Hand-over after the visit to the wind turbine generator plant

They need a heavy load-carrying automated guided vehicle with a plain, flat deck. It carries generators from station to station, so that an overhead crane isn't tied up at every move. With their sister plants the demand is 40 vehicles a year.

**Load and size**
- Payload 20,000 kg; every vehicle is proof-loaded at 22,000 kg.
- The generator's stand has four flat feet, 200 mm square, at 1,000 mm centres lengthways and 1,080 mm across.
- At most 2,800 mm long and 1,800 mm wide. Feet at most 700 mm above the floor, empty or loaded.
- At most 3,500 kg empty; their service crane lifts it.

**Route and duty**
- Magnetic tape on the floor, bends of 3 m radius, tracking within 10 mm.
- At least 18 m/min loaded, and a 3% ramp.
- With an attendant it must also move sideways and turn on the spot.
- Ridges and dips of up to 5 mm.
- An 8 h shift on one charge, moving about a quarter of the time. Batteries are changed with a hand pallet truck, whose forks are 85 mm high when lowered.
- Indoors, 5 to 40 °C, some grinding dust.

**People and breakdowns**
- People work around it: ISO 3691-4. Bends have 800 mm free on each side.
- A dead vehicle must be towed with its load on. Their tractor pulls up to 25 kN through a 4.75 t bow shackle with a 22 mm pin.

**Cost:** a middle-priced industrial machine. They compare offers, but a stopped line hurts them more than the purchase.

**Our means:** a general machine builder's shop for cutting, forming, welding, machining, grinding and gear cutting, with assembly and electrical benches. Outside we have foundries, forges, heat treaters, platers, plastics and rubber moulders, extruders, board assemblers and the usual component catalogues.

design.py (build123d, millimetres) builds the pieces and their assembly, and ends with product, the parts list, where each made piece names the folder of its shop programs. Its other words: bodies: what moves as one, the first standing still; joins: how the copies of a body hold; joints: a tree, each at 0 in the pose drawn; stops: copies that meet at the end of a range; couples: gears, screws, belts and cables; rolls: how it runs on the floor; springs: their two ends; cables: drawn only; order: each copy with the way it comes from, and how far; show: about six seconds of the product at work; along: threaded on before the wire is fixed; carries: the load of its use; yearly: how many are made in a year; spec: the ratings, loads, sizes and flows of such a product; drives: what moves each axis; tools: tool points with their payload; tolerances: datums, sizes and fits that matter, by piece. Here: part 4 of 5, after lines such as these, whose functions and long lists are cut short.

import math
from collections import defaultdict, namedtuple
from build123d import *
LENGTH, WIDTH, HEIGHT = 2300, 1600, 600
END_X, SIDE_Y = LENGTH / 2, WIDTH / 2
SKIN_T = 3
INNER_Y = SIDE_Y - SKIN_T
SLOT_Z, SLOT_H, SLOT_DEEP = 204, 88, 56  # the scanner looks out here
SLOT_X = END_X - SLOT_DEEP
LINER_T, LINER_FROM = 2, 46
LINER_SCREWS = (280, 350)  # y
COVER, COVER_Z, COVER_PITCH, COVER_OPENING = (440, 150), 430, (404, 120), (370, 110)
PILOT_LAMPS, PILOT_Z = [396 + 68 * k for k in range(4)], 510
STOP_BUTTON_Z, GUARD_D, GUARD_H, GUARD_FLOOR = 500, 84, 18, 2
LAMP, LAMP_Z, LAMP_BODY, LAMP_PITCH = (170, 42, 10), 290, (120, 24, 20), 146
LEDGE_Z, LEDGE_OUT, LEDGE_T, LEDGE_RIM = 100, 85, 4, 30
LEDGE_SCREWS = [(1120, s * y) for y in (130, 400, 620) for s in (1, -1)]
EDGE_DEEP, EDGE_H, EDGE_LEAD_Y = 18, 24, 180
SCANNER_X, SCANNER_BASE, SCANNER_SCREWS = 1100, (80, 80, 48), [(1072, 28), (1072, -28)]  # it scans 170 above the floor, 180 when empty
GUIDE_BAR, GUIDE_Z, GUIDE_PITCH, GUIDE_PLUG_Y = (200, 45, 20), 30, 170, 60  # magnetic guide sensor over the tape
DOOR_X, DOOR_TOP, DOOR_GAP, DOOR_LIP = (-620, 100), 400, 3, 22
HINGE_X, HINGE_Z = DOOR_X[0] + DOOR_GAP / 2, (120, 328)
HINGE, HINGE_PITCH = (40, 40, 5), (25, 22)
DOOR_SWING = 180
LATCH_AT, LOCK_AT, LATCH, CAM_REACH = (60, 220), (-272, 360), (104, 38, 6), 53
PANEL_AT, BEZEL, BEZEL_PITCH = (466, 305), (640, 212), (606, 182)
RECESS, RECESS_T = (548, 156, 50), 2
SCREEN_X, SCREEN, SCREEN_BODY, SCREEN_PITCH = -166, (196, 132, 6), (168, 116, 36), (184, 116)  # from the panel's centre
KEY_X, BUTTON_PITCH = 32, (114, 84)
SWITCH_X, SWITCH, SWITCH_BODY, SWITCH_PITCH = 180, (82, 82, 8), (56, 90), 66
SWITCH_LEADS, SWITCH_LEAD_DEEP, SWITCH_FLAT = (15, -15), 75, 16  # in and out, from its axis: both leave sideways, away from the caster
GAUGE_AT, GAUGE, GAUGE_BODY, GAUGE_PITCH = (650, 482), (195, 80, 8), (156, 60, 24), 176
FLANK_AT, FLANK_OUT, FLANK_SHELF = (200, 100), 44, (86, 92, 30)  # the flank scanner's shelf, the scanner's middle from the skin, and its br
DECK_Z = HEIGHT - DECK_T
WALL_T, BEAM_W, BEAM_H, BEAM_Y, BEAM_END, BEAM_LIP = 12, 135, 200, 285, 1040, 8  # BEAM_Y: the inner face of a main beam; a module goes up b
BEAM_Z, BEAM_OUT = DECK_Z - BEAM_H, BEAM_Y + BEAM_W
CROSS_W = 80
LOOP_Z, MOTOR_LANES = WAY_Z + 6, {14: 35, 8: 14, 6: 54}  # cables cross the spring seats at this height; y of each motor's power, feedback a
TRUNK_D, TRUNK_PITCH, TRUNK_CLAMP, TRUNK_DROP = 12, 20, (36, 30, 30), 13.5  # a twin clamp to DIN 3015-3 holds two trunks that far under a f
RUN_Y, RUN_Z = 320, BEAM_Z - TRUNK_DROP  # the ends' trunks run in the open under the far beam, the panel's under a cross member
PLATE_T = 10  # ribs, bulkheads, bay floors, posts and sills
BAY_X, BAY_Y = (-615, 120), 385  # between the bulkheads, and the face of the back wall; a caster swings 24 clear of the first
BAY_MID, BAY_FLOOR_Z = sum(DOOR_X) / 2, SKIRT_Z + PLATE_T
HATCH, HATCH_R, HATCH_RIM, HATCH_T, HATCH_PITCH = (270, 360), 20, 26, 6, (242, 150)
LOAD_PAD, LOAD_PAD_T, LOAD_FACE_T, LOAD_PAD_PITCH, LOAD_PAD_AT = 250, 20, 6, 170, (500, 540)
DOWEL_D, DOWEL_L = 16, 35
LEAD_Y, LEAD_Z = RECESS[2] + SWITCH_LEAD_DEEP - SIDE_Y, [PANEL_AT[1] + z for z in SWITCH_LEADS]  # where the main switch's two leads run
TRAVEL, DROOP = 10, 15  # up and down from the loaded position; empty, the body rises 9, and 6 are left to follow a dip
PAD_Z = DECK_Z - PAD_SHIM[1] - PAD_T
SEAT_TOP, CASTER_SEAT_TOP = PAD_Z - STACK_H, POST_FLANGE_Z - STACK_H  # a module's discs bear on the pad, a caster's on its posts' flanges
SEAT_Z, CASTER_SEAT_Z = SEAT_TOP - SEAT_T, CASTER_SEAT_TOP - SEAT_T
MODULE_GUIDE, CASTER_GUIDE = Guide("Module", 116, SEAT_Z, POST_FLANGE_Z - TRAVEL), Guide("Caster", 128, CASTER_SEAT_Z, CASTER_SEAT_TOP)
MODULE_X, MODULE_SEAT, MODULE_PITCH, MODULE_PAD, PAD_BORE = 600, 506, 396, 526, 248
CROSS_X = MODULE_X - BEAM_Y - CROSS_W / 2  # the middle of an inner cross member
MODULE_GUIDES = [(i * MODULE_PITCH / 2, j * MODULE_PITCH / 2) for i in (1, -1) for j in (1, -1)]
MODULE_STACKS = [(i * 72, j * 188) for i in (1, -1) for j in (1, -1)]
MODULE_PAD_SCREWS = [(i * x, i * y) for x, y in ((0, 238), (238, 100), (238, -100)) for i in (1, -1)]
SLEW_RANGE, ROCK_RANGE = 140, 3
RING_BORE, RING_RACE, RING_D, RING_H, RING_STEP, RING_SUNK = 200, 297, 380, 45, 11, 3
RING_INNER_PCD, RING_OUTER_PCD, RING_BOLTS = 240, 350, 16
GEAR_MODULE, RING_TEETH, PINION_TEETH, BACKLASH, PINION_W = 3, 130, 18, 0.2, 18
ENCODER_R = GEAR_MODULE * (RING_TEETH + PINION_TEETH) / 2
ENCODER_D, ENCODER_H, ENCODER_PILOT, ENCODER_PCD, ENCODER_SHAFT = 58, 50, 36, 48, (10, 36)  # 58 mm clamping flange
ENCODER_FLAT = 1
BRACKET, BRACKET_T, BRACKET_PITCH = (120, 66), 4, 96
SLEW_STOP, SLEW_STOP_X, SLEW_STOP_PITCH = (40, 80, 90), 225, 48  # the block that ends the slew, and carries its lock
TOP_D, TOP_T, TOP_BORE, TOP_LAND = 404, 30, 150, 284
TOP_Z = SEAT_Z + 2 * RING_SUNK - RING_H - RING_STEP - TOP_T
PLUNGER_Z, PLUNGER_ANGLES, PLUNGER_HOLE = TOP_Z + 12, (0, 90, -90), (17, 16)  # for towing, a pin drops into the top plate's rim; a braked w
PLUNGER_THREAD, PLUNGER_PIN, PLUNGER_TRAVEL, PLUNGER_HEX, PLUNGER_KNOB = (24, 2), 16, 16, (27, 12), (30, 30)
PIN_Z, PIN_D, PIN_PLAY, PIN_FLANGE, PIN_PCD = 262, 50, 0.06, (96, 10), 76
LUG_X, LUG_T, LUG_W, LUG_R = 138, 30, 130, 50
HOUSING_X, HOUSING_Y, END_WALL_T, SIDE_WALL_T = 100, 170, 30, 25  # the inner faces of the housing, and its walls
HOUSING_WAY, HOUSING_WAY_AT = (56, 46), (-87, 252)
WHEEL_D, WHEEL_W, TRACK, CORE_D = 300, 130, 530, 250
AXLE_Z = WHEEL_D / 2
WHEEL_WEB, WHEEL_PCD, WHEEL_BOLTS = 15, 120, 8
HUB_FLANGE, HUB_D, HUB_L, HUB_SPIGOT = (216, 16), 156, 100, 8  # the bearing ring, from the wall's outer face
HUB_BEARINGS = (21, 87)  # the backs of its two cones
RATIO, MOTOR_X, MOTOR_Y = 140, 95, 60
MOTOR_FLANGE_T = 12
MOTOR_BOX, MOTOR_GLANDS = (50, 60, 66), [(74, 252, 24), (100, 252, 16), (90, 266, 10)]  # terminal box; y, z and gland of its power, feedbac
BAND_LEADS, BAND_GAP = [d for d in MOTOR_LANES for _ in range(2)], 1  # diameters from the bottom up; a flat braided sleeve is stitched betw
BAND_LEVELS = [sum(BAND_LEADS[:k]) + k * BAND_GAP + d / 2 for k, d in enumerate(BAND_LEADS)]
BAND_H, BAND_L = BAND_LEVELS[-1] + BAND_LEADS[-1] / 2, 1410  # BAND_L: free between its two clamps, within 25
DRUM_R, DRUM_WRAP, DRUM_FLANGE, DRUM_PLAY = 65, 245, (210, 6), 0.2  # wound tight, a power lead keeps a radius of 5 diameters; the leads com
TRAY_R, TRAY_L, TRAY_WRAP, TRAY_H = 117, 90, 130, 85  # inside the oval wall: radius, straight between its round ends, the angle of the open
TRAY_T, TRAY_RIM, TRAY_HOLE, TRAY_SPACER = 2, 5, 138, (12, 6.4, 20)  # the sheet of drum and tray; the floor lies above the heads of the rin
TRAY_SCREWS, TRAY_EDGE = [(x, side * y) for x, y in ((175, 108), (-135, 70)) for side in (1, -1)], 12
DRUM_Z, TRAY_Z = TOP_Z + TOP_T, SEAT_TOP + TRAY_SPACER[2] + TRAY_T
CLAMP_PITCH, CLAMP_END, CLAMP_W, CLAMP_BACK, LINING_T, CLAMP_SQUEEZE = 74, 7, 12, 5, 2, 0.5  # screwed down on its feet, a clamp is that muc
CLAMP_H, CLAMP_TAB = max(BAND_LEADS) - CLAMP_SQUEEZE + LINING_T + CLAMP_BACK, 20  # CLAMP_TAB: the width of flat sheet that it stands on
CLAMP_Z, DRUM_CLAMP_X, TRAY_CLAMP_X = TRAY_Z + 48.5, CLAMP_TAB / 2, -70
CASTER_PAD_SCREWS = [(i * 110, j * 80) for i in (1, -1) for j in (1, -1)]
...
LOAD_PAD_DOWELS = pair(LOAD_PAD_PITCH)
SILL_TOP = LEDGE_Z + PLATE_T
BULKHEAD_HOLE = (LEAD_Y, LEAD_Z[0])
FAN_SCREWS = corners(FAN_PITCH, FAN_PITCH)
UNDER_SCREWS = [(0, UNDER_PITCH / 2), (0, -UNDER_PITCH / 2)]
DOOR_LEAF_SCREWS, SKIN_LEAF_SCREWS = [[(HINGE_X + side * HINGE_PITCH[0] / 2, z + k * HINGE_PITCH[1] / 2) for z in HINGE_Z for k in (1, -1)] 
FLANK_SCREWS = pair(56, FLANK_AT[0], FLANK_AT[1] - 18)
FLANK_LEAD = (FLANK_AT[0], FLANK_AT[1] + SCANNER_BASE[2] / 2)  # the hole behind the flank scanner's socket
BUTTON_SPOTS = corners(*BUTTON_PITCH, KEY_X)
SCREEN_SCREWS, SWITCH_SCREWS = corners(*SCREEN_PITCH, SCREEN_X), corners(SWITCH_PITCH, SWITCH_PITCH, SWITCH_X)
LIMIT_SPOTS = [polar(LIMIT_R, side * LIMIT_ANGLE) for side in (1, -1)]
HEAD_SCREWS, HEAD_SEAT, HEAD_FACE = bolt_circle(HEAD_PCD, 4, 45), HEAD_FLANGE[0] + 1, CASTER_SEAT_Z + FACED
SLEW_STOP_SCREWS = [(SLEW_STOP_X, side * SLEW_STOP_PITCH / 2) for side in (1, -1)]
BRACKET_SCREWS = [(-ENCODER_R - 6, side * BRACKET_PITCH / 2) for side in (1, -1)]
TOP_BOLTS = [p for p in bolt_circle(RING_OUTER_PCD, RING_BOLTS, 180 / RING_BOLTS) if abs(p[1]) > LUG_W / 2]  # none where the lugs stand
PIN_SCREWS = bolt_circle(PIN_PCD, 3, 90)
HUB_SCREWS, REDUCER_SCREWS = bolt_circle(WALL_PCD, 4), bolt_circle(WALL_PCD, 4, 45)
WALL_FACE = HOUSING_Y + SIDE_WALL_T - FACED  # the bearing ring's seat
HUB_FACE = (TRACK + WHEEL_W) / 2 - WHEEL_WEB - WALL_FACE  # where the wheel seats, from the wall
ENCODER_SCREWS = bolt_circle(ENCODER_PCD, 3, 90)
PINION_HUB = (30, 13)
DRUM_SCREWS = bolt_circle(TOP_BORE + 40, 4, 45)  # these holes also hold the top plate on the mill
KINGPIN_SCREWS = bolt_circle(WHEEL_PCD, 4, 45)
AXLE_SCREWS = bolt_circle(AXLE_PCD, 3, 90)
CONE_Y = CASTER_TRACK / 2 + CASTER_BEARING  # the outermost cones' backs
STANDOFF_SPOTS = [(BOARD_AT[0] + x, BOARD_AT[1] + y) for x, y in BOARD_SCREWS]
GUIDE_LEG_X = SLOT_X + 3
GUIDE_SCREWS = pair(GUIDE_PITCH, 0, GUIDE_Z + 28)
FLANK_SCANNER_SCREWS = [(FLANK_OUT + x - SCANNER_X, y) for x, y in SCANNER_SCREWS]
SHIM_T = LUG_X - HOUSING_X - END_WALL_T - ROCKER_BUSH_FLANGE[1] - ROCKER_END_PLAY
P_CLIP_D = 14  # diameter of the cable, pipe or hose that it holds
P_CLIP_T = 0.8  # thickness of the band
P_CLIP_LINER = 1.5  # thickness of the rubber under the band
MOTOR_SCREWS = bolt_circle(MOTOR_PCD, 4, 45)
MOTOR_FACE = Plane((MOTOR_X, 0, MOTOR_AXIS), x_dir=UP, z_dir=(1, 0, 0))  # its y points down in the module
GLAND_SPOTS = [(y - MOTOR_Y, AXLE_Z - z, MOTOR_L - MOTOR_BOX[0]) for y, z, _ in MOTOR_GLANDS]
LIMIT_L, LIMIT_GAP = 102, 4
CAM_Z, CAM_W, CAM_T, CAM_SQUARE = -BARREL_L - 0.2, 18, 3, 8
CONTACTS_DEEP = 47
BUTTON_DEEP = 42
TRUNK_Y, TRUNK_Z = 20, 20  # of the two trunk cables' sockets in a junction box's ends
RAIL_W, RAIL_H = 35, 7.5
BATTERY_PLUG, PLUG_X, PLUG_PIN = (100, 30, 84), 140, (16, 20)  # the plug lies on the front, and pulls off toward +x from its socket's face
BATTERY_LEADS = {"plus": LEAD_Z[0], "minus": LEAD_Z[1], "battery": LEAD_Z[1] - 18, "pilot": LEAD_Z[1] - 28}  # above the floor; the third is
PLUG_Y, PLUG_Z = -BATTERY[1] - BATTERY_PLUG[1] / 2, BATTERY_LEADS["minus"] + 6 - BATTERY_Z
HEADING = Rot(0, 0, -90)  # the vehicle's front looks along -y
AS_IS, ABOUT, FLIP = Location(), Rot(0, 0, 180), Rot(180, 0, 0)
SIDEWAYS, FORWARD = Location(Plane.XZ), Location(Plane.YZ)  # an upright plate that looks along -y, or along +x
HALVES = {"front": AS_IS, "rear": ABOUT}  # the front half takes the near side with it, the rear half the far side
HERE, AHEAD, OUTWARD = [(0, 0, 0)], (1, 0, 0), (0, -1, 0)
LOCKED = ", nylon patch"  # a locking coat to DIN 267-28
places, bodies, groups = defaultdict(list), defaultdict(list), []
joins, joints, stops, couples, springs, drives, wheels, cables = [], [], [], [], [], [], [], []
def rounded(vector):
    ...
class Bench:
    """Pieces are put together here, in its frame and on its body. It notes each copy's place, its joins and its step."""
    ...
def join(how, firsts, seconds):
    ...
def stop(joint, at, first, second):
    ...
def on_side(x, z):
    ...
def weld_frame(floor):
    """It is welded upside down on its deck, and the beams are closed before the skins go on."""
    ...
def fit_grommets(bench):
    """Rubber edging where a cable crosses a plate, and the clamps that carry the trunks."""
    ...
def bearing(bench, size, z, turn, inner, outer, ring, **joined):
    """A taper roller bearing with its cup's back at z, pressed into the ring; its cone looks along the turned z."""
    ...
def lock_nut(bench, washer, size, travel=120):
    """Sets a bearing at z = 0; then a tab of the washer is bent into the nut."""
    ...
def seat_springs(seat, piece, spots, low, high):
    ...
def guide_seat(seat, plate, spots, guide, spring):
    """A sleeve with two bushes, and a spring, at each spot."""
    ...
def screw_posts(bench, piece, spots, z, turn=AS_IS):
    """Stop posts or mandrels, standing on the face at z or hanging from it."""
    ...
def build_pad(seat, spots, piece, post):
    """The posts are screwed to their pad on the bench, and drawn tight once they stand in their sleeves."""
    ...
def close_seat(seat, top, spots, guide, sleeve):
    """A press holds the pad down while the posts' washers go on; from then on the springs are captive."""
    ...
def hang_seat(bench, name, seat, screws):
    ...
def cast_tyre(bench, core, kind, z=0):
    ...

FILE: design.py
def build_caster(bench, name):
    seat = bench.aside(body=bench.at(Pos(0, 0, CASTER_SEAT_Z)).joint(f"{name} caster seat", "slide", range=[-DROOP, TRAVEL]))
    fork = seat.aside(body=seat.at(Pos(0, 0, HEAD_Z[0])).joint(f"{name} caster swivel"))
    top = fork.put("Fork plate", [(0, 0, FORK_Z)])
    fork.put("Fork leg", [(-TRAIL, y, CASTER_D / 2) for y in (-LEG_Y, LEG_Y + LEG_T)], DOWN, SIDEWAYS, weld=top)
    kingpin = fork.put("Kingpin")
    fork.screw("Cap", 14, 40, KINGPIN_SCREWS, FORK_Z, FLIP)

    axis = Pos(-TRAIL, 0, CASTER_D / 2) * SIDEWAYS
    twin = fork.aside(axis)
    twin.put("Middle spacer", [(0, 0, CASTER_BEARING - CASTER_TRACK / 2)])
    for side, turn in (("right", AS_IS), ("left", FLIP)):
        half = twin.at(turn)
        hub = half.at(Pos(0, 0, CASTER_TRACK / 2))
        wheel = hub.aside(body=fork.at(axis * turn * Pos(0, 0, CASTER_TRACK / 2)).joint(f"{name} caster {side} wheel", axis=DOWN if turn is AS_IS else UP))
        core = wheel.put("Caster core")
        cast_tyre(wheel, core, "Caster")
        bearing(wheel, SMALL, SMALL.width - CASTER_BEARING, FLIP, fork.body, wheel.body, core)
        wheel.at(body=fork.body).put("Cone spacer", [(0, 0, SMALL.cone - CASTER_BEARING)])
        bearing(wheel, SMALL, CASTER_BEARING - SMALL.width, AS_IS, fork.body, wheel.body, core)
        for face in (wheel, wheel.at(FLIP)):
            face.put("Wheel seal", [(0, 0, CASTER_W / 2)], UP, FLIP, press=core)
        half.bring("caster wheel", wheel)
    fork.bring("twin wheels", twin, DOWN, 300)
    for turn in (AS_IS, FLIP):
        fork.at(axis * turn).put("Outer spacer", [(0, 0, CONE_Y)])
    fork.at(axis).put("Caster axle", travel=320)
    fork.at(axis).screw("Cap", 8, 25, AXLE_SCREWS, LEG_Y + LEG_T + AXLE_FLANGE[1])
    fork.at(axis * FLIP).put("Slotted nut KM10", [(0, 0, LEG_Y + LEG_T)])  # drawn up hard on the spacers, with thread lock

    swivel = seat.aside()
    head = swivel.put("Swivel head")
    lower = bearing(swivel, LARGE, KINGPIN_BEARINGS[0] + LARGE.width, FLIP, fork.body, seat.body, head)
    swivel.put("Hub seal", [(0, 0, HEAD_Z[0])], DOWN, press=head)
    upper = bearing(swivel, SMALL, KINGPIN_BEARINGS[1] - SMALL.width, AS_IS, fork.body, seat.body, head)
    swivel.bring("fork", fork, DOWN, 180)
    join("press", [lower, upper], 2 * kingpin)
    lock_nut(swivel.at(Pos(0, 0, KINGPIN_BEARINGS[1]), fork.body), SMALL_WASHER, 10)
    swivel.put("Sealing cap", [(0, 0, HEAD_Z[1])], press=head)

    plate = seat.put("Caster seat", [(0, 0, CASTER_SEAT_Z)])
    sleeve = guide_seat(seat, plate, CASTER_GUIDES, CASTER_GUIDE, "Spring stack")
    top, _ = build_pad(seat, CASTER_GUIDES, "Caster pad", "Caster post")
    stop(seat.body, TRAVEL, plate[0], screw_posts(top, "Stop post", CASTER_STOPS, PAD_Z, FLIP))
    close_seat(seat, top, CASTER_GUIDES, CASTER_GUIDE, sleeve)
    seat.bring("swivel", swivel, DOWN, 220)
    seat.screw("Cap", 16, 60, HEAD_SCREWS, CASTER_SEAT_TOP, reach=100)
    hang_seat(bench, "caster", seat, CASTER_PAD_SCREWS)


MOTOR_PARTS = ("Motor housing", "Motor stator", "Motor rotor", "Motor brake", "Motor encoder", "Motor cover")
WHEEL_SPEED = 3000 * 6 / RATIO  # degrees a second
WHEEL_TORQUE = round(4.8 * RATIO * 0.855)  # N m: the motor's rated torque through the reducer


def drive_wheel(housing, name, sense):
    """One side of a module; the bench looks outward along the wheel's axis, from the housing's wall."""
    wheel = housing.joint(f"{name} wheel", axis=(0, 0, sense))
    motor = housing.at(Location(MOTOR_FACE))
    rotor = motor.joint(f"{name} rotor")
    _, output, shaft = housing.put({"Reducer case": None, "Reducer output": wheel, ("Reducer input", Location(MOTOR_FACE)): rotor}, way=[(0, 0, -10), (0, -220, 0)])

    hub = housing.aside()
    ring = hub.put("Bearing ring")
    cones = [bearing(hub, LARGE, HUB_BEARINGS[0] + LARGE.width, FLIP, wheel, hub.body, ring), bearing(hub, LARGE, HUB_BEARINGS[1] - LARGE.width, AS_IS, wheel, hub.body, ring)]
    hub.put("Hub seal", [(0, 0, HUB_L)], UP, FLIP, press=ring)
    hub.at(body=wheel).put("Wheel spindle", travel=230, press=cones)
    lock_nut(hub.at(Pos(0, 0, HUB_BEARINGS[0]) * FLIP, wheel), LARGE_WASHER, 14, 140)
    housing.bring("hub", hub, travel=140)
    housing.screw("Cap", 12, 35, HUB_SCREWS, HUB_FLANGE[1])
    housing.screw("Cap", 12, 55, REDUCER_SCREWS, HUB_FLANGE[1])

    parts = motor.put({piece: rotor if piece == "Motor rotor" else None for piece in MOTOR_PARTS})
    motor.screw("Cap", 8, 25, MOTOR_SCREWS, MOTOR_FLANGE_T)
    rim = housing.aside(Pos(0, 0, HUB_FACE + WHEEL_WEB), wheel)
    cast_tyre(rim, rim.put("Drive core"), "Drive", -WHEEL_W / 2)
    housing.bring("drive wheel", rim, travel=160)
    housing.at(body=wheel).screw("Cap", 14, 30, bolt_circle(WHEEL_PCD, WHEEL_BOLTS), HUB_FACE + WHEEL_WEB)
    couples.append({"follows": rotor, "drive": wheel, "ratio": RATIO * sense, "between": [shaft, output], "unit": True})
    drives.append({"joint": wheel, "by": parts[1:3], "rated": WHEEL_TORQUE, "peak": 2 * WHEEL_TORQUE, "speed": round(WHEEL_SPEED), "brake": True})


RING_Z = TOP_Z + TOP_T - RING_SUNK
PINION_Z = SEAT_Z - ENCODER_SHAFT[1] - 2
LIMIT_Z = TOP_Z + TOP_T + LIMIT_GAP


DRUM_TAB = Location(Plane((DRUM_CLAMP_X, DRUM_R, CLAMP_Z), x_dir=UP, z_dir=(0, 1, 0)))
TRAY_TAB = Location(Plane((TRAY_CLAMP_X, TRAY_R, CLAMP_Z), x_dir=UP, z_dir=OUTWARD))


def fit_drum(yoke):
    drum = yoke.aside()
    sheet = drum.put("Cable drum", weld=drum.put("Drum flange", [(0, 0, DRUM_Z)]))  # TIG stitches
    drum.at(DRUM_TAB).clinch(4, pair(CLAMP_PITCH), TRAY_T, *sheet)
    yoke.bring("cable drum", drum)
    yoke.screw("Cap", 6, 35, DRUM_SCREWS, TOP_Z, FLIP)


def fit_tray(seat, slew):
    """The tray goes over the drum; the band is laid in, and clamped to each of them."""
    tray = seat.aside()
    sheet = tray.put("Tray wall", weld=tray.put("Tray floor", [(0, 0, TRAY_Z - TRAY_T)]))  # TIG stitches, on the outside only
    tray.at(TRAY_TAB).clinch(4, pair(CLAMP_PITCH), TRAY_T, *sheet)
    seat.put("Tray spacer", at_height(TRAY_SCREWS, SEAT_TOP))
    seat.bring("cable tray", tray)
    seat.screw("Cap", 6, 35, TRAY_SCREWS, TRAY_Z)
    for tab in (seat.at(DRUM_TAB, slew), seat.at(TRAY_TAB)):
        jaw = tab.aside(Pos(0, CLAMP_W / 2, 0) * SIDEWAYS)
        jaw.put("Clamp lining", way=OUTWARD, travel=30, glue=jaw.put("Band clamp"))
        tab.bring("band clamp", jaw, [(0, 0, max(BAND_LEADS)), (120, 0, 0)])
        tab.screw("Countersunk", 4, 25, pair(CLAMP_PITCH), CLAMP_H)


def build_module(bench, name):
    seat = bench.aside(body=bench.at(Pos(0, 0, SEAT_Z)).joint(f"{name} seat", "slide", range=[-DROOP, TRAVEL]))
    slew = seat.at(Pos(0, 0, RING_Z)).joint(f"{name} slew", range=[-SLEW_RANGE, SLEW_RANGE])  # no motor of its own: its two wheels turn and hold it
    rocker = seat.at(Pos(0, 0, PIN_Z), slew).joint(f"{name} rocker", axis=AHEAD, range=[-ROCK_RANGE, ROCK_RANGE])
    plate = seat.put("Module seat", [(0, 0, SEAT_Z)])
    sleeve = guide_seat(seat, plate, MODULE_GUIDES, MODULE_GUIDE, "Grip spring")

    sensor = seat.aside(Pos(-ENCODER_R, 0, SEAT_Z) * Rot(0, 0, 90))
    in_mesh = Rot(0, 0, 90 + 180 / PINION_TEETH)
    spin = sensor.joint(f"{name} encoder")
    sensor.put("Encoder bracket", [(0, 0, -BRACKET_T)])
    sensor.put({"Slew encoder": None, ("Slew encoder shaft", in_mesh): spin})
    sensor.screw("Button", 4, 10, ENCODER_SCREWS, -BRACKET_T, FLIP)
    gear = sensor.at(Pos(0, 0, PINION_Z - SEAT_Z) * in_mesh, spin)
    pinion = gear.put("Encoder pinion", way=DOWN)
    gear.put("Set screw M5x10" + LOCKED, [(ENCODER_SHAFT[0] / 2 - ENCODER_FLAT + 10, 0, PINION_W + PINION_HUB[1] / 2)], turn=FORWARD)
    seat.bring("slew encoder", sensor, DOWN)
    seat.screw("Cap", 6, 16, BRACKET_SCREWS, SEAT_Z - BRACKET_T, FLIP)
    _, ring = seat.put({"Slewing inner ring": None, "Slewing outer ring": slew}, [(0, 0, RING_Z)], DOWN)
    couples.append({"follows": spin, "drive": slew, "ratio": -RING_TEETH / PINION_TEETH, "between": [pinion[0], ring]})
    seat.screw("Cap", 16, 65, bolt_circle(RING_INNER_PCD, RING_BOLTS), SEAT_TOP)
    block = seat.put("Slew stop", [(SLEW_STOP_X, 0, SEAT_Z)], DOWN)
    seat.screw("Cap", 16, 65, SLEW_STOP_SCREWS, SEAT_TOP)
    lock = seat.at(Pos(SLEW_STOP_X + SLEW_STOP[0] / 2, 0, PLUNGER_Z) * FORWARD)
    pin = lock.joint(f"{name} slew lock", "slide", DOWN, range=[0, PLUNGER_TRAVEL])
    joints[-1]["holds_by"] = lock.put({"Plunger body": None, "Plunger pin": pin}, travel=60)
    seat.put("Limit switch", at_height(LIMIT_SPOTS, LIMIT_Z))
    seat.put("Switch nut", at_height(LIMIT_SPOTS, SEAT_TOP))
    seat.put("Switch nut", at_height(LIMIT_SPOTS, SEAT_Z), turn=FLIP)

    yoke = seat.aside(body=slew)
    top = yoke.put("Top plate", [(0, 0, TOP_Z)])
    for turn in (AS_IS, ABOUT):
        yoke.at(turn).put("Rocker lug", [(LUG_X, 0, PIN_Z)], DOWN, FORWARD, weld=top)
    fit_drum(yoke)
    seat.bring("yoke", yoke, DOWN, 260)
    seat.at(body=slew).screw("Cap", 16, 55, TOP_BOLTS, TOP_Z, FLIP)
    for angle in (SLEW_RANGE, -SLEW_RANGE):
        stop(slew, angle, top[0], block[0])

    axle = seat.aside(body=rocker)
    sides = [axle.at(turn) for turn in (AS_IS, ABOUT)]
    walls = sides[0].put("Housing side", [(0, -HOUSING_Y, AXLE_Z)], turn=SIDEWAYS)
    ends = [side.put("Housing end", [(HOUSING_X, 0, 0)], turn=FORWARD, weld=walls)[0] for side in sides]
    walls += sides[1].put("Housing side", [(0, -HOUSING_Y, AXLE_Z)], turn=SIDEWAYS, weld=ends)
    for side, end, wall, hand, sense in zip(sides, ends, walls, ("right", "left"), (-1, 1)):
        side.put("Rocker bush", [(HOUSING_X + END_WALL_T, 0, PIN_Z)], AHEAD, FORWARD * FLIP, press=[end])
        side.put("Housing grommet", [(HOUSING_X, *HOUSING_WAY_AT)], AHEAD, FORWARD, 60)
        drive_wheel(side.at(Pos(0, -WALL_FACE, AXLE_Z) * SIDEWAYS), f"{name} {hand}", sense)
        stop(rocker, sense * ROCK_RANGE, wall, top[0])
    seat.bring("axle", axle, DOWN, 150)
    for turn in (AS_IS, ABOUT):
        lug = seat.at(turn * Pos(LUG_X + LUG_T, 0, PIN_Z) * FORWARD, slew)
        lug.put("Rocker shim", [(0, 0, -LUG_T - SHIM_T)], AHEAD)
        lug.put("Rocker pin", travel=170)
        lug.screw("Cap", 8, 25, PIN_SCREWS, PIN_FLANGE[1])
    fit_tray(seat, slew)
    screw_posts(seat, "Spring mandrel", MODULE_STACKS, SEAT_TOP)
    seat_springs(seat, "Spring stack", MODULE_STACKS, SEAT_TOP, PAD_Z)
    posted, post = build_pad(seat, MODULE_GUIDES, "Module pad", "Guide post")
    stop(seat.body, TRAVEL, sleeve, post)
    close_seat(seat, posted, MODULE_GUIDES, MODULE_GUIDE, sleeve)
    hang_seat(bench, "module", seat, MODULE_PAD_SCREWS)


def nut_behind(bench, spots, sheet):
    bench.put("Panel nut", at_height(spots, -sheet), turn=FLIP, travel=BUTTON_DEEP)


def screw_unit(bench, piece, unit, x=0, y=0, turn=0, length=8):
    bench.put(piece, [(x, y, 0)], turn=Rot(0, 0, turn))
    bench.screw("Cap", 5, length, ear_holes(unit, x, y, turn), EAR_T, reach=unit.height)


def fit_end(half):
    """Sensors, lamps, stop buttons and bumper of one end."""
    screw_unit(half.at(Pos(MODULE_X + BEAM_Y + CROSS_W, 0, BOX_Z) * FORWARD), "Junction box", JUNCTION, length=12)
    half.put({"Scanner": None, ("Scanner window", Pos(0, 0, SCANNER_BASE[2])): None}, [(SCANNER_X, 0, SILL_TOP)], [(-100, 0, 0), (0, 0, -300)])
    half.screw("Cap", 6, 20, SCANNER_SCREWS, LEDGE_Z, FLIP)
    for turn in (AS_IS, ABOUT):
        slot = half.at(Pos(SLOT_X, 0, SLOT_Z) * FORWARD * turn)
        slot.put("Slot liner")
        slot.screw("Button", 6, 12, [(y, 0) for y in LINER_SCREWS], LINER_T)
    face = half.at(Pos(END_X, 0, 0) * FORWARD)
    lamps = [(y, PILOT_Z) for y in PILOT_LAMPS]
    face.put("Pilot lamp", at_height(lamps, 0))
    face.put("Panel nut", at_height(lamps, -SKIN_T), [(0, 0, -75), (60, 0, 0), (0, -500, 0)], FLIP)
    for side in (1, -1):
        bevel = half.at(Location(bevel_plane(side, STOP_BUTTON_Z)))
        bevel.put("Stop guard")
        bevel.put("Stop button", [(0, 0, GUARD_FLOOR)])
        nut_behind(bevel, [(0, 0)], SKIN_T)
        bevel.put("Stop contacts", [(0, 0, GUARD_FLOOR)], DOWN)
        bevel = half.at(Location(bevel_plane(side, LAMP_Z)))
        bevel.put({"Corner lamp": None, ("Lamp lens", Pos(0, 0, LAMP[2])): None})
        bevel.screw("Button", 4, 8, pair(LAMP_PITCH), -SKIN_T, FLIP, reach=120)

    bumper = half.aside()
    ledge = bumper.put("Bumper ledge", [(0, 0, LEDGE_Z - LEDGE_T)])
    bumper.put("Safety edge", [(0, 0, LEDGE_Z - LEDGE_RIM)], AHEAD, glue=ledge)
    half.bring("bumper", bumper, DOWN)
    half.screw("Cap", 10, 16, LEDGE_SCREWS[2:], LEDGE_Z - LEDGE_T, FLIP)
    guide = half.aside()
    bracket = guide.put("Guide bracket")
    leg = guide.at(Pos(GUIDE_LEG_X, 0, 0) * ABOUT * FORWARD)
    leg.clinch(5, GUIDE_SCREWS, SKIN_T, *bracket)
    leg.put("Guide sensor")
    leg.screw("Cap", 5, 25, GUIDE_SCREWS, GUIDE_BAR[2])
    half.bring("guide sensor", guide, DOWN)
    half.screw("Cap", 10, 20, LEDGE_SCREWS[:2], LEDGE_Z - LEDGE_T - SKIN_T, FLIP)

def fit_flank(half):
    """The scanner that watches one flank; its lead goes in through the skin behind it."""
    shelf = half.at(Pos(FLANK_AT[0], -SIDE_Y, FLANK_AT[1]) * Rot(0, 0, -90))
    shelf.put("Flank bracket", way=AHEAD)
    half.at(on_side(0, 0)).screw("Button", 6, 10, FLANK_SCREWS, SKIN_T)
    shelf.put({"Scanner": None, ("Scanner window", Pos(0, 0, SCANNER_BASE[2])): None}, [(FLANK_OUT, 0, 0)], AHEAD)
    shelf.screw("Cap", 6, 12, FLANK_SCANNER_SCREWS, -SKIN_T, FLIP)


def fit_panel(bench):
    screw_unit(bench.at(Pos(PANEL_BOX_X, -BEAM_OUT, BOX_Z) * SIDEWAYS), "Junction box", JUNCTION, length=12)
    gauge = bench.at(on_side(*GAUGE_AT))
    gauge.put({"Battery display": None, ("Display glass", Pos(0, 0, GAUGE[2])): None})
    gauge.screw("Button", 4, 8, pair(GAUGE_PITCH), -SKIN_T, FLIP, reach=120)

    panel = bench.aside(on_side(*PANEL_AT))
    bezel = panel.put("Panel bezel")
    recess = panel.put("Panel recess", [(0, 0, -RECESS[2] - RECESS_T)], DOWN, weld=bezel)
    back = panel.at(Pos(0, 0, -RECESS[2]))
    back.clinch(4, SCREEN_SCREWS + SWITCH_SCREWS, RECESS_T, *recess)
    back.put({"Touch screen": None, ("Screen glass", Pos(0, 0, SCREEN[2])): None}, [(SCREEN_X, 0, 0)])
    back.screw("Button", 4, 10, SCREEN_SCREWS, SCREEN[2])
    back.put("Push button", at_height(BUTTON_SPOTS, 0))
    back.put("Key switch", [(KEY_X, 0, 0)])
    nut_behind(back, BUTTON_SPOTS + [(KEY_X, 0)], RECESS_T)
    back.put({"Main switch": None, "Main switch knob": None}, [(SWITCH_X, 0, 0)])
    back.screw("Button", 4, 12, SWITCH_SCREWS, SWITCH[2])
    bench.bring("panel", panel, OUTWARD, 150)
    bench.at(on_side(*PANEL_AT)).screw("Button", 6, 10, corners(*BEZEL_PITCH), SKIN_T)


def fit_reader_plate(bench):
    under = bench.at(Pos(0, 0, READER_Z))
    for piece, spot in (("Tag reader", READER_AT), ("Sounder", SOUNDER_AT)):
        under.put(piece, [(*spot, 0)], turn=FLIP)
        under.screw("Cap", 5, 12, around([spot], UNDER_SCREWS), -EAR_T, FLIP)
    under.put("Earthing strap", [(*STRAP_AT, 0)], DOWN)
    under.screw("Cap", 5, 12, [STRAP_AT], -EAR_T, FLIP)


def fit_controls(half):
    on_wall = Pos(PLATE_AT[0], -BAY_Y, PLATE_AT[1]) * SIDEWAYS
    plate = half.aside(on_wall)
    plate.put("Control plate")
    face = plate.at(Pos(0, 0, CONTROL_T))
    screw_unit(face, "Converter", CONVERTER, *CONVERTER_AT)
    rail = face.put("DIN rail", [(*RAIL_AT, 0)])
    face.screw("Cap", 5, 6, pair(RAIL_PITCH, *RAIL_AT), 1)
    for piece, (_, x) in RAIL_UNITS.items():
        face.put(piece, [(x, RAIL_AT[1], RAIL_H)], snap=rail)
    face.put("Standoff", at_height(STANDOFF_SPOTS, 0))
    face.put("Controller board", [(*BOARD_AT, STANDOFF_H)])
    face.screw("Cap", 3, 6, STANDOFF_SPOTS, STANDOFF_H + BOARD[2])
    half.bring("controls", plate, OUTWARD, 450)
    half.at(on_wall).screw("Cap", 6, 16, PLATE_SCREWS, CONTROL_T)
    for piece, spot in (("Aerial", ANTENNA_AT), ("Pendant socket", PENDANT_SOCKET_AT)):
        skin = half.at(on_side(*spot))
        skin.put(piece)
        skin.put("Panel nut", [(0, 0, -SKIN_T)], [(0, 0, -40), (0, -160, 0), (0, 0, 100)], FLIP)


def fit_drives(half):
    plate = half.aside(Pos(0, 0, BAY_FLOOR_Z))
    plate.put("Drive plate")
    for piece, (unit, spots) in DRIVE_UNITS.items():
        for spot in spots:
            screw_unit(plate.at(Pos(0, 0, CONTROL_T)), piece, unit, *spot)
    half.bring("drives", plate, OUTWARD, 300)
    half.screw("Cap", 6, 16, FLOOR_SCREWS, BAY_FLOOR_Z + CONTROL_T, reach=150)
    inlet, outlet = half.at(Pos(BAY_X[0], *FAN_AT) * FORWARD), half.at(Pos(BAY_X[1], *FAN_AT) * ABOUT * FORWARD)
    for vent in (inlet, outlet):
        vent.put("Air filter", travel=20)
    outlet.screw("Cap", 4, 20, FAN_SCREWS, FILTER_T, reach=20)
    inlet.put({"Fan": None, "Fan rotor": None}, [(0, 0, FILTER_T)], travel=45)  # it blows in, so the door's seam leaks outward; its rotor has no joint
    inlet.put("Fan guard", [(0, 0, FILTER_T + FAN[1])], travel=20)
    inlet.screw("Cap", 4, 60, FAN_SCREWS, FILTER_T + FAN[1] + FAN_GUARD_T)


def fit_battery(bench):
    bench.put("Roller rail", [(x, -BATTERY_BACK, BAY_FLOOR_Z) for x, _ in FLOOR_SCREWS[::2]], OUTWARD, travel=450)
    bench.screw("Cap", 6, 12, FLOOR_SCREWS, BAY_FLOOR_Z + ROLLER_RAIL_T, reach=20)
    bay = bench.at(Pos(BAY_MID, -BATTERY_BACK, BATTERY_Z))
    case, *bonded = bay.put({"Battery case": None, "Battery cells": None, "Battery lid": None}, way=OUTWARD, travel=450)
    join("glue", bonded, 2 * [case])  # the pack comes shut, its cells and its lid glued to the case
    lugs = bench.at(Pos(BAY_MID, -BATTERY_BACK - BATTERY[1], 0) * SIDEWAYS)
    lugs.screw("Cap", 8, 16, corners(*BATTERY_PITCH, 0, BATTERY_SCREW_Z), BATTERY_EAR_T)
    for x, z in pair(2 * BATTERY_STOP_X, 0, STOP_SCREW_Z):
        lugs.put("Battery stop", [(x, z, 0)])
        lugs.screw("Cap", 6, 16, pair(STOP_SCREW_PITCH, x, z), BATTERY_STOP[2])
    bay.put("Battery plug", way=[(PLUG_PIN[1] + 5, 0, 0), (0, -100, 0)], press=[case])


def hang_door(half, name, skin, pendant=False):
    half.at(on_side(0, 0)).put("Door seal", [(0, 0, -SKIN_T)], glue=[skin])
    pin = half.at(Pos(HINGE_X, -SIDE_Y - HINGE[2], HINGE_Z[0]))
    door = half.aside(on_side(0, 0), pin.joint(f"{name} door", axis=DOWN, range=[0, DOOR_SWING], after={f"{name} latch": 90, f"{name} lock": 90}))
    sheet = door.put("Door", [(0, 0, -SKIN_T)])
    door.clinch(5, DOOR_LEAF_SCREWS, SKIN_T, *sheet)
    if pendant:
        _, magnet = door.put({"Brake pendant": None, "Pendant magnet": None}, [(*PENDANT_AT, -SKIN_T - PENDANT_MAGNET[1])], turn=FLIP)
        join("magnet", [magnet], sheet)
    leaves = door.put({"Hinge frame leaf": "frame", "Hinge door leaf": None}, [(HINGE_X, z, 0) for z in HINGE_Z])
    door.screw("Countersunk", 5, 10, DOOR_LEAF_SCREWS, HINGE[2])
    stop(door.body, DOOR_SWING, leaves[1], leaves[0])
    for piece, spot, turn in (("Latch", LATCH_AT, 0), ("Lock", LOCK_AT, 90)):
        catch = door.at(Pos(*spot) * Rot(0, 0, turn))
        cam = catch.at(body=catch.joint(f"{name} {piece.lower()}", range=[0, 90]))
        joints[-1]["holds_by"] = catch.put({piece: None, f"{piece} spindle": cam.body})
        nut_behind(catch, [(0, 0)], SKIN_T)
        cam.put("Latch cam", way=DOWN)
        cam.screw("Button", 5, 8, [(0, 0)], CAM_Z - CAM_T, FLIP)
    half.bring("door", door, [(-22, 0, -22), (0, -150, 0)])
    heels = (DOOR_X[1], -INNER_Y, LATCH_AT[1] - CAM_W / 2), (LOCK_AT[0] - CAM_W / 2, -INNER_Y, DOOR_TOP)
    half.steps[-1]["turn"] = {"at": half.point(*heels[0]), "axis": half.way(tuple((Vector(heels[1]) - heels[0]).normalized())), "angle": 10}
    half.at(on_side(0, 0)).screw("Countersunk", 5, 10, SKIN_LEAF_SCREWS, HINGE[2])


def close_up(bench):
    for turn in HALVES.values():
        face = bench.at(turn * Pos(END_X, 0, COVER_Z) * FORWARD)
        face.put("End cover")
        face.screw("Button", 6, 10, corners(*COVER_PITCH), SKIN_T)
    for spot in HATCH_SPOTS:
        hatch = bench.at(Pos(*spot, HEIGHT - HATCH_T))
        hatch.put("Hatch cover")
        hatch.screw("Countersunk", 6, 16, HATCH_SCREWS, HATCH_T)
    for spot in LOAD_PAD_SPOTS:
        seat = bench.at(Pos(*spot, HEIGHT))
        seat.put("Dowel", at_height(LOAD_PAD_DOWELS, -DOWEL_L / 2), press=["Deck-1"])
        plate = seat.put("Load pad")
        seat.screw("Countersunk", 20, 40, LOAD_PAD_SCREWS, LOAD_PAD_T)
        seat.put("Load face", [(0, 0, LOAD_PAD_T)], glue=plate)


CORNERS = dict(zip(("front left", "front right", "rear left", "rear right"), CASTER_SPOTS))
vehicle = Bench(HEADING, "frame", [])
weld_frame(vehicle)
fit_grommets(vehicle)
for half_turn in HALVES.values():
    fit_end(vehicle.at(half_turn))
for half_turn in HALVES.values():
    fit_flank(vehicle.at(half_turn))
fit_panel(vehicle)
fit_reader_plate(vehicle)
for half_name, half_turn in HALVES.items():
    build_module(vehicle.at(half_turn * Pos(MODULE_X, 0, 0)), half_name)
for corner_name, corner_spot in CORNERS.items():
    build_caster(vehicle.at(Pos(*corner_spot)), corner_name)
fit_controls(vehicle.at(ABOUT))
fit_drives(vehicle.at(ABOUT))
fit_battery(vehicle)
hang_door(vehicle, "battery", "Panel skin-1")
hang_door(vehicle.at(ABOUT), "controls", "Far skin-1", pendant=True)
close_up(vehicle)


# ======== Cables
# Each is drawn from socket to socket; their plugs, ties and sleeves are left out, and so is the bend where one lies across another

BEND, MOVING_BEND = 3.1, 5.5  # radius, in cable diameters; and where a spring seat's travel flexes it
RED, BLACK, ORANGE, GREY, YELLOW, VIOLET = "red rubber", "black rubber", "orange plastic", "grey plastic", "yellow plastic", "#6a3d9a plastic"
UNITS = {piece: unit for piece, (unit, _) in (DRIVE_UNITS | RAIL_UNITS).items()} | {"Converter": CONVERTER, "Junction box": JUNCTION}
Socket = namedtuple("Socket", "body at out")


def socket(piece, copy, at, out=UP):
    """Where a cable leaves a copy, and which way, in the piece's own coordinates."""
    place = places[piece][copy - 1]
    body = next(name for name, copies in bodies.items() if f"{piece}-{copy}" in copies)
    return Socket(body, (place * Pos(*at)).position, (place * Pos(*out)).position - place.position)


def port(piece, name, copy=1):
    return socket(piece, copy, (*UNITS[piece].ports[name][:2], UNITS[piece].height + SOCKET_H))


def trunk(copy, end, side=1):
    return socket("Junction box", copy, (end * (JUNCTION.length / 2 + SOCKET_H), side * TRUNK_Y, TRUNK_Z), (end, 0, 0))


def board_plug(name):
    return socket("Controller board", 1, (*BOARD_PLUGS[name], BOARD[2] + BOARD_PLUG_H))


def corner(bench, *at):
    return bench.body, Vector(bench.point(*at))


def lay(d, finish, start, end, *via, rise=0):
    """A cable that leaves both sockets straight, runs by the corners in via, and takes each of them in an arc; a corner may add a radius of its own."""
    usual = BEND * d
    nearest = (via[0][1], via[-1][1]) if via else [plug.at + plug.out * (usual + 1 + rise) for plug in (end, start)]
    leads = [(plug.body, plug.at + plug.out * max((near - plug.at).dot(plug.out), 0 if via else usual + 1 + rise)) for plug, near in zip((start, end), nearest)]
    line = [(start.body, start.at, usual)]
    for body, at, *own in (leads[0], *via, leads[1], (end.body, end.at)):
        if (at - line[-1][1]).length > 1:
            line.append((body, at, max([usual, *own])))
    through = [[start.body, rounded(start.at), rounded(start.out)]]
    for (_, before, _), (body, at, radius), (_, after, _) in zip(line, line[1:], line[2:]):
        come, go = (at - before).normalized(), (after - at).normalized()
        half = math.radians(come.get_angle(go)) / 2
        if half > 0.01:
            apex = at + (go - come).normalized() * radius * (1 / math.cos(half) - 1)
            arc = [(at - come * radius * math.tan(half), come), (apex, (come + go).normalized()), (at + go * radius * math.tan(half), go)]
            through += [[body, rounded(point), rounded(way)] for point, way in arc]
    cables.append({"d": d, "finish": finish, "through": through + [[end.body, rounded(end.at), rounded(-end.out)]]})


PANEL_BOX = 3  # boxes 1 and 2 are the ends'
LANES = ENTRY_LANES | TRUNK_LANES
LAYERS = {"sounder": 90, "tag reader": 160, "battery": 150, "pilot": 130, "front slew": 150, "rear slew": 190, "screen": 140, "display": 130, "front guide": 90, "rear guide": 90,
          "front safety": 130, "rear safety": 130, "panel safety": 130, "front I/O": 170, "rear I/O": 220, "panel I/O": 120}  # how far from the back wall each cable crosses to its unit
cabinet = vehicle.at(ABOUT)


def entry(lane, out):
    """The corners of a cable's lane: before the cabinet's back wall, and that far behind it."""
    x = LANES[lane][0]
    return [corner(cabinet, x, y, ENTRY_AT[1]) for y in (50 - BAY_Y, -BAY_Y - out)]


def to_rail(via, end, drop=0):
    """Goes on from the last corner, down by drop, and across the cabinet until it stands before a socket on the control plate."""
    body, at = via[-1]
    return [*via, *[(body, at - (0, 0, drop))] * bool(drop), (body, end.at + end.out * (at - end.at).dot(end.out))]


def signal(lane, finish, start, end, *via):
    d = LANES[lane][1]
    lay(d, finish, start, end, *to_rail([*via, *entry(lane, LAYERS[lane])], end, 45 * (d < TRUNK_D)))


def wire_end(half, name, box):
    def at(*point):
        return corner(half, *point)

    def plug(k):
        return port("Junction box", k, box)

    def row(k, x):
        return at(x, JUNCTION.ports[k][0], BOX_Z + JUNCTION.ports[k][1])

    def run(lane, x, y):
        """Along the far beam's underside from this end, and down to a lane of the entry."""
        turn = -LANES[lane][0]
        return [corner(vehicle, *point) for point in ((sign * x, y, RUN_Z), (turn + sign * 70, y, RUN_Z), (turn, y, ENTRY_AT[1]))]

    sign, lane, drop, over = 3 - 2 * box, END_X - 30, BEAM_END, DECK_Z - 35  # behind the skin; between the box and the posts; above the tow lug's eye
    for side, copy, stop_port, lamp_port, limit_port in ((1, 2 * box - 1, 5, 11, 4), (-1, 2 * box, 0, 6, 1)):
        lay(6, YELLOW, socket("Stop contacts", copy, (0, 0, -CONTACTS_DEEP), DOWN), plug(stop_port),
            corner(half.at(Location(bevel_plane(side, STOP_BUTTON_Z))), 0, 0, -70), at(lane, side * 582, 475), at(lane, side * 330, 475), at(lane, side * 220, over), at(lane, side * 75, over),
            at(drop, side * 75, over - 25), row(stop_port, drop))
        lay(5, GREY, socket("Corner lamp", copy, (0, 0, -LAMP_BODY[2]), DOWN), plug(lamp_port),
            corner(half.at(Location(bevel_plane(side, LAMP_Z))), 0, 0, -40), at(lane, side * 624, LAMP_Z), at(lane, side * 200, LAMP_Z), at(drop + 15, side * 75, LAMP_Z), row(lamp_port, drop + 15))
        lay(5, GREY, socket("Limit switch", copy, (0, 0, LIMIT_L)), plug(limit_port), at(MODULE_X + LIMIT_SPOTS[0][0], side * LIMIT_SPOTS[0][1], LOOP_Z), at(drop, side * 45, LOOP_Z), row(limit_port, drop))
    lamps = range(len(PILOT_LAMPS) * (box - 1) + 1, len(PILOT_LAMPS) * box + 1)
    for lamp in lamps[:-1]:
        lay(5, GREY, socket("Pilot lamp", lamp, (5, 0, -BUTTON_DEEP), DOWN), socket("Pilot lamp", lamp + 1, (-5, 0, -BUTTON_DEEP), DOWN))
    lay(5, GREY, socket("Pilot lamp", lamps[0], (-5, 0, -BUTTON_DEEP), DOWN), plug(2), at(drop + 22, PILOT_LAMPS[0] - 5, PILOT_Z), at(drop + 22, 235, over + 20), at(lane, 190, over + 20),
        at(lane, -15, over + 20), at(drop, -15, over - 25), row(2, drop))
    lay(8, YELLOW, socket("Scanner", box, (-SCANNER_BASE[0] / 2 - SOCKET_H, 0, SCANNER_BASE[2] / 2), (-1, 0, 0)), plug(9), at(drop - 18, 0, SILL_TOP + SCANNER_BASE[2] / 2), row(9, drop))
    flank, high = 30 - SIDE_Y, 350  # behind the side skin; above a caster's fork and the corner lamp
    lay(8, YELLOW, socket("Scanner", box + 2, (-SCANNER_BASE[0] / 2 - SOCKET_H, 0, SCANNER_BASE[2] / 2), (-1, 0, 0)), plug(7), at(FLANK_LEAD[0], flank, FLANK_LEAD[1]), at(770, flank, FLANK_LEAD[1]),
        at(770, flank, high), at(lane, -600, high), at(lane, -100, high), at(drop, JUNCTION.ports[7][0], high), row(7, drop))
    lay(5, YELLOW, socket("Safety edge", box, (END_X + LEDGE_OUT, EDGE_LEAD_Y, 5), (-1, 0, 0)), plug(10), at(drop, EDGE_LEAD_Y, LEDGE_Z - LEDGE_RIM + 5), row(10, drop))
    box_x = MODULE_X + BEAM_Y + CROSS_W + TRUNK_Z
    for side, finish, kind, unit in ((1, YELLOW, "safety", "Safety controller"), (-1, GREY, "I/O", "I/O block")):
        x, way = box_x + (1 + side) * TRUNK_PITCH / 2, f"{name} {kind}"
        signal(way, finish, trunk(box, sign, side), port(unit, name), corner(vehicle, sign * box_x, 135, BOX_Z + side * TRUNK_Y), corner(vehicle, sign * x, 245, RUN_Z),
               *run(way, x, RUN_Y + side * TRUNK_PITCH / 2))
    way, x, sensor = f"{name} guide", drop - 35, socket("Guide sensor", box, (GUIDE_PLUG_Y, GUIDE_SCREWS[0][1], GUIDE_BAR[2] + SOCKET_H))
    signal(way, VIOLET, sensor, port("CAN hub", way), at(x, -GUIDE_PLUG_Y, GUIDE_SCREWS[0][1]), at(x, -GUIDE_PLUG_Y, LAMP_Z), corner(vehicle, sign * (box_x - 20), 180, RUN_Z),
           *run(way, box_x - 20, RUN_Y - 24))


RISERS = [(-30, -25), (-45, -15), (-25, -40), (-30, 15), (-40, 5), (-25, 30)]  # where each lead of the band comes up the drum
BAND_TURNS = (94, 109)  # with the module straight: how far the inner and the outer turn lie from the axis
FAN_OUT = [(-135, -190, -10), (-155, -210, 0), (-130, -130, 20), (-125, -190, 0), (-135, -180, -10), (-145, -170, -15)]  # x of each lead's two bends after the tray, and its rise over its lane


def through_guide(module, name, k, lane):
    """The corners of the band's lead k: up the drum and out to its clamp, twice round to the tray's clamp, and in a slack S to its lane in the cross member."""
    drum, tray = [module.at(body=f"{name} {body}") for body in ("slew", "seat")]
    d, held, lying = BAND_LEADS[k], CLAMP_Z - BAND_H / 2 + BAND_LEVELS[k], TRAY_Z + BAND_GAP + BAND_LEVELS[k]
    start, end, bend, (inner, outer) = DRUM_R + d / 2, TRAY_R - d / 2, BEND * d, BAND_TURNS
    radii = [r - 1 for r in (start, *4 * [inner], *3 * [outer])]  # of the eight quarter turns
    concentric = DRUM_CLAMP_X + start + 8 * inner + 6 * outer + end - TRAY_CLAMP_X - CLAMP_W - (2 - math.pi / 2) * sum(radii)
    slack = (BAND_L - concentric) / 4  # both turns reach that much further toward the tray's long end
    way = [corner(drum, x, y, held) for x, y in (RISERS[k], (CLAMP_TAB + bend, start - 2 * bend - 1), (CLAMP_TAB + bend, start))]
    turns = [corner(drum, -inner, start, held), *[corner(tray, x, y, lying) for x, y in ((-inner, -inner), (inner + slack, -inner), (inner + slack, inner), (-outer, inner), (-outer, -outer),
                                                                                         (outer + slack, -outer))], corner(tray, outer + slack, end, held)]
    leave, meet, rise = FAN_OUT[k]
    fan = [corner(tray, leave, end, held), corner(tray, meet, lane, LOOP_Z + rise), corner(module, 15 - BEAM_Y, lane, LOOP_Z)]
    return way + [(*at, r) for at, r in zip(turns, radii)] + [(*at, MOVING_BEND * d) for at in fan]


def wire_module(half, name, first):
    """Each motor's three leads pass the housing's end wall and the cable guide, which takes the slew by bending, and go on to the cabinet."""
    module, sign = half.at(Pos(MODULE_X, 0, 0)), 2 - first

    def down_to_entry(lane, y):
        return [corner(vehicle, -ENTRY_LANES[lane][0], sign * y, z) for z in (LOOP_Z, ENTRY_AT[1])]

    def to_relay(lane):
        """Over the other cables in the cabinet, to above its socket."""
        x, end = ENTRY_LANES[lane][0], port("Brake release", lane[1])
        y = DRIVE_UNITS["Brake release"][1][0][1] + BRAKE_RELEASE.ports[lane[1]][0]
        return end, [entry(lane, 60)[1], corner(cabinet, x, -520, RUN_Z), corner(cabinet, x, y, RUN_Z), ("frame", Vector(end.at.X, end.at.Y, RUN_Z))]

    def to_drive(lane):
        return port("Servo drive", *lane), [entry(lane, -BAY_Y - DRIVE_Y - SERVO_DRIVE.ports[lane[0]][0])[1]]

    leads = {"motor": (ORANGE, to_drive), "feedback": ("green plastic", to_drive), "brake": (GREY, to_relay)}  # finish, and its last way
    for motor, side, turn in ((first, -1, AS_IS), (first + 1, 1, ABOUT)):
        housing = module.at(turn, f"{name} rocker")
        for (lead, (finish, onward)), (d, lane), gland, (y, z, _) in zip(leads.items(), MOTOR_LANES.items(), GLAND_SPOTS, MOTOR_GLANDS):
            start, (end, last) = socket("Motor housing", motor, (*gland[:2], gland[2] - SOCKET_H), DOWN), onward((lead, motor))
            k = BAND_LEADS.index(d) + motor - first
            lay(d, finish, start, end, corner(housing, 60, -y, z), corner(module.at(body=housing.body), *RISERS[k], z + 23), *through_guide(module, name, k, side * lane),
                *down_to_entry((lead, motor), side * lane), *last)
    lane = f"{name} slew"
    signal(lane, YELLOW, socket("Slew encoder", (first + 1) // 2, (0, 0, ENCODER_H + SOCKET_H)), port("Safety controller", lane), corner(module, -ENCODER_R, 0, LOOP_Z), *down_to_entry(lane, 0))


def wire_panel():
    def at(*point):
        return corner(vehicle, *point)

    def lead(d, finish, plug, k):
        lay(d, finish, plug, port("Junction box", k, PANEL_BOX), ("frame", plug.at + plug.out * 70), at(PANEL_BOX_X + JUNCTION.ports[k][0], -590, BOX_Z + JUNCTION.ports[k][1]))

    def across(lane, x):
        """Under the front inner cross member, and down to pass under the ends' trunks."""
        return [at(CROSS_X + x, -250, RUN_Z), at(CROSS_X + x, 175, RUN_Z), at(-LANES[lane][0], 275, ENTRY_AT[1])]

    lead(6, GREY, socket("Touch screen", 1, (-40, 0, -SCREEN_BODY[2]), DOWN), 6)
    lead(5, GREY, socket("Key switch", 1, (0, 0, -BUTTON_DEEP), DOWN), 9)
    for copy, k in ((1, 11), (2, 10), (3, 7), (4, 8)):
        lead(5, GREY, socket("Push button", copy, (0, 0, -BUTTON_DEEP), DOWN), k)
    for side, finish, lane, unit, x in ((1, GREY, "panel I/O", "I/O block", 165), (-1, YELLOW, "panel safety", "Safety controller", 190)):
        down = [at(x, -BEAM_OUT - TRUNK_Z, z) for z in (BOX_Z + side * TRUNK_Y, BEAM_Z - 60)]
        signal(lane, finish, trunk(PANEL_BOX, -1, side), port(unit, "panel"), *down, *across(lane, -side * TRUNK_PITCH / 2))
    screen, display = socket("Touch screen", 1, (0, 0, -SCREEN_BODY[2]), DOWN), socket("Battery display", 1, (-70, 0, -GAUGE_BODY[2]), DOWN)
    signal("screen", GREY, screen, port("Radio client", "RS-485 out"), at(PANEL_AT[0] + SCREEN_X, -400, PANEL_AT[1]), *across("screen", 24))
    signal("display", VIOLET, display, port("CAN hub", "display"), ("frame", display.at + display.out * 70), at(520, -500, BEAM_Z - 40), at(CROSS_X + 34, -400, RUN_Z), *across("display", 34))


def wire_power():
    def at(*point):
        return corner(vehicle, *point)

    plus, minus, board, pilot = [socket("Battery plug", 1, (PLUG_X + BATTERY_PLUG[0], PLUG_Y, z - BATTERY_Z), AHEAD) for z in BATTERY_LEADS.values()]
    switch_in, switch_out = [socket("Main switch", 1, (-SWITCH_FLAT, y, -SWITCH_LEAD_DEEP), (-1, 0, 0)) for y in SWITCH_LEADS]
    front, gap = PLUG_Y - BATTERY_BACK, BAY_MID + BATTERY[0] / 2 + 24  # the leads turn back into the gap beside the pack
    clip_x, fuse = BAY_X[1] + PLATE_T + P_CLIP_D / 2 + P_CLIP_LINER + P_CLIP_T, port("Main fuse", "in")
    fuse_x, fuse_y = DRIVE_UNITS["Main fuse"][1][0][0], DRIVE_Y + FUSE.ports["in"][0]
    lay(14, RED, plus, switch_in, at(gap, front, LEAD_Z[0]), at(gap, *BULKHEAD_HOLE))
    lay(14, RED, switch_out, fuse, at(clip_x, LEAD_Y, LEAD_Z[1]), at(clip_x, -100, LEAD_Z[1]), *entry("plus", 80), corner(cabinet, ENTRY_LANES["plus"][0], fuse_y + 35, 280),
        corner(cabinet, fuse_x, fuse_y, 280))
    lay(14, BLACK, minus, port("Minus block", "main"), at(gap, front, LEAD_Z[1]), at(gap, -100, LEAD_Z[1]), *entry("minus", -BAY_Y - DRIVE_Y + MINUS_BLOCK.ports["main"][0]))
    for lane, finish, start, unit in (("battery", VIOLET, board, "CAN hub"), ("pilot", YELLOW, pilot, "Safety controller")):
        signal(lane, finish, start, port(unit, lane), *[at(x, y, BATTERY_LEADS[lane]) for x, y in ((gap, front), (gap, -300), (-ENTRY_LANES[lane][0], 200))])
    lay(14, RED, port("Main fuse", "out"), port("Contactor", "in"), rise=20)
    lay(14, RED, port("Contactor", "out"), port("Contactor", "in", 2))
    lay(14, RED, port("Contactor", "out", 2), port("Fuse block", "main"), rise=40)
    lay(4, RED, port("Contactor", "tap in", 2), port("Precharge relay", "in"))
    lay(4, RED, port("Precharge relay", "out"), port("Precharge resistor", "in"))
    lay(4, RED, port("Precharge resistor", "out"), port("Contactor", "tap out", 2))
    for block, finish, pole, first, rise in (("Fuse block", RED, "plus", 0, 60), ("Minus block", BLACK, "minus", 1, 50)):
        for way, drive in enumerate((4, 3, 2, 1)):
            lay(8, finish, port(block, first + way), port("Servo drive", pole, drive), rise=rise + 10 * (3 - way))
        lay(6, finish, port(block, first + 4), port("Shunt regulator", pole), rise=80 + 2 * rise)

def wire_controls():
    def link(d, finish, start, end, z):
        """From a unit on the drive plate, up to that height, to a socket on the control plate."""
        above = Vector(start.at.X, start.at.Y, z)
        lay(d, finish, start, end, *to_rail([("frame", above)], end))

    for finish, start, pole, z in ((RED, port("Main fuse", "auxiliary"), "plus", 230), (BLACK, port("Minus block", 0), "minus", 220)):
        x = PLATE_AT[0] + CONVERTER_AT[0] + CONVERTER.ports[pole][0]
        lay(6, finish, start, port("Converter", pole), *to_rail([("frame", Vector(start.at.X, start.at.Y, z)), corner(cabinet, x, -560, z)], port("Converter", pole)))
    for piece, copy, way in (("Contactor", 1, "contactor 1"), ("Contactor", 2, "contactor 2"), ("Precharge relay", 1, "precharge")):
        link(6, YELLOW, port(piece, "coil", copy), port("Safety controller", way), 225)
    start, end = port("Brake release", "supply"), port("Terminal row", "brakes")
    lay(7, GREY, start, end, ("frame", Vector(start.at.X, start.at.Y, end.at.Z)), ("frame", end.at + end.out * 60))
    link(6, YELLOW, port("Brake release", "command"), port("Safety controller", "brakes"), 150)
    end = port("Brake release", "pendant")
    lay(8, BLACK, socket("Pendant socket", 1, (0, 0, -ANTENNA_STUD), DOWN), end, corner(cabinet, PENDANT_SOCKET_AT[0], -720, PENDANT_SOCKET_AT[1]), ("frame", Vector(end.at.X, end.at.Y, BEAM_Z)))
    link(7, GREY, port("Servo drive", "24 V in"), port("Terminal row", "drives"), 240)
    link(6, YELLOW, port("Servo drive", "stop in"), port("Safety controller", "drives"), 250)
    link(6, VIOLET, port("Servo drive", "CAN in"), port("Safety controller", "CAN out"), 225)
    for drive in (1, 2, 3):
        for chain, d, finish in zip(DRIVE_CHAINS, (7, 6, 6), (GREY, YELLOW, VIOLET)):
            lay(d, finish, port("Servo drive", f"{chain} out", drive), port("Servo drive", f"{chain} in", drive + 1))
    end = port("Terminal row", "fan")
    lay(4, GREY, socket("Fan", 1, (FAN[0] / 2 - 0.2, 0, FAN[1] - 12), AHEAD), end, corner(cabinet, BAY_X[0] + FILTER_T + FAN[1] - 12, -540, FAN_AT[1]), ("frame", end.at + end.out * 30))
    for piece, finish, spot, unit in (("Tag reader", VIOLET, READER_AT, "CAN hub"), ("Sounder", GREY, SOUNDER_AT, "Terminal row")):
        lane = piece.lower()
        signal(lane, finish, socket(piece, 1, (0, 0, -PLATE_T - SOCKET_H), DOWN), port(unit, lane), corner(vehicle, *spot, 150), corner(vehicle, -ENTRY_LANES[lane][0], 290, 260))
    lay(8, GREY, port("Converter", "out"), port("Terminal row", "converter"), rise=90)
    for piece, way, rise in (("Radio client", "radio", 40), ("I/O block", "I/O", 40), ("Safety controller", "safety", 0), ("CAN hub", "hub", 0)):
        lay(6, GREY, port("Terminal row", way), port(piece, "supply"), rise=rise)
    lay(6, GREY, port("Terminal row", "board"), board_plug("supply"), rise=120)
    lay(6, GREY, port("Terminal row", "outputs"), board_plug("outputs"), rise=90)
    lay(6, VIOLET, port("I/O block", "CAN in"), board_plug("CAN"), rise=40)
    lay(6, VIOLET, port("I/O block", "CAN out"), port("CAN hub", "CAN in"), rise=50)
    lay(6, VIOLET, port("CAN hub", "CAN out"), port("Safety controller", "CAN in"))
    lay(6, GREY, port("Radio client", "RS-485 in"), board_plug("serial"))
    lay(6, YELLOW, port("Remote receiver", "out"), port("Safety controller", "remote"), rise=60)
    lay(6, YELLOW, port("Safety controller", "state"), board_plug("inputs"))
    for piece, x in (("Remote receiver", -5), ("Radio client", 5)):
        end = port(piece, "aerial")
        lay(4, BLACK, socket("Aerial", 1, (x, 0, -ANTENNA_STUD), DOWN), end, *to_rail([corner(cabinet, ANTENNA_AT[0] + x, -515, ANTENNA_AT[1])], end))


for number, (half_name, half_turn) in enumerate(HALVES.items()):
    wire_end(vehicle.at(half_turn), half_name, number + 1)
    wire_module(vehicle.at(half_turn), half_name, 2 * number + 1)
wire_panel()
wire_power()
wire_controls()


# ======== What each piece is

S355, S235, C45, ALLOY, BRONZE, IRON = "structural steel S355", "mild steel S235", "steel C45", "alloy steel 42CrMo4", "phosphor bronze", "ductile iron"
MADE = [  # material, finish, pieces
    (S355, "white paint", ["Deck", "Hatch frame", "Beam web", "Diaphragm", "Beam flange", "Cross web", "Cross flange", "Rib", "Bulkhead", "Vent bulkhead", "Bay wall",
                           "Control wall", "Bay floor", "Reader plate", "Battery lug", "Narrow lug", "Tow lug", "End post", "Sill", "Hatch cover", "Load pad"]),
    (S235, "white paint", ["Panel skin", "Far skin", "End skin", "End apron", "Door", "End cover", "Panel bezel", "Panel recess", "Bumper ledge"]),
    (S235, "black paint", ["Slot liner", "Guide bracket", "Flank bracket"]),
    (S235, "zinc steel", ["Encoder bracket", "Drive plate", "Control plate", "Battery stop", "Rebound washer"]),
    (S355, "dark grey paint", ["Module pad", "Caster pad", "Module seat", "Caster seat", "Module sleeve", "Caster sleeve", "Top plate", "Rocker lug", "Housing end", "Housing side", "Fork plate", "Fork leg"]),
    (IRON, "dark grey paint", ["Drive core", "Caster core"]),
    (C45, "blackened steel", ["Stop post", "Slew stop", "Spring mandrel", "Bearing ring", "Swivel head", "Outer spacer", "Middle spacer", "Cone spacer"]),
    (ALLOY, "blackened steel", ["Wheel spindle", "Kingpin", "Caster axle"]),
    (ALLOY, "ground steel", ["Guide post", "Caster post", "Rocker pin"]),
    ("spring steel", "blackened steel", ["Grip spring"]),
    ("brass C360", "brass", ["Encoder pinion"]),
    ("aluminium 6061-T6", "aluminium", ["Stop guard"]),
    ("rubber NBR", "black rubber", ["Load face"]),
    ("FR4", "green plastic", ["Controller board"]),
    (S235, "zinc steel", ["Drum flange", "Cable drum", "Tray floor", "Tray wall", "Band clamp"]),
]


def threads(d, spots, start, end, pitch=None, male=False):
    return [{"male": male, "d": d, "pitch": pitch or PITCH[d], "from": [x, y, start], "to": [x, y, end]} for x, y in spots]


def bought(name, *parts):
    """One bought article; each of its parts is (piece, material, finish, grams) and may add its threads."""
    return {piece: {"bought": name, "material": material, "finish": finish, "grams": grams, **({"threads": cut[0]} if cut else {})} for piece, material, finish, grams, *cut in parts}


AXIS = [(0, 0)]
STEEL, HARD, ALU, ZINC, NYLON, CASE = "steel C45", "bearing steel 100Cr6", "aluminium 6061-T6", "zinc", "PA6-GF30", "PC-ABS V0"
BARREL = threads(22, AXIS, 0, -13, 1.5, male=True)
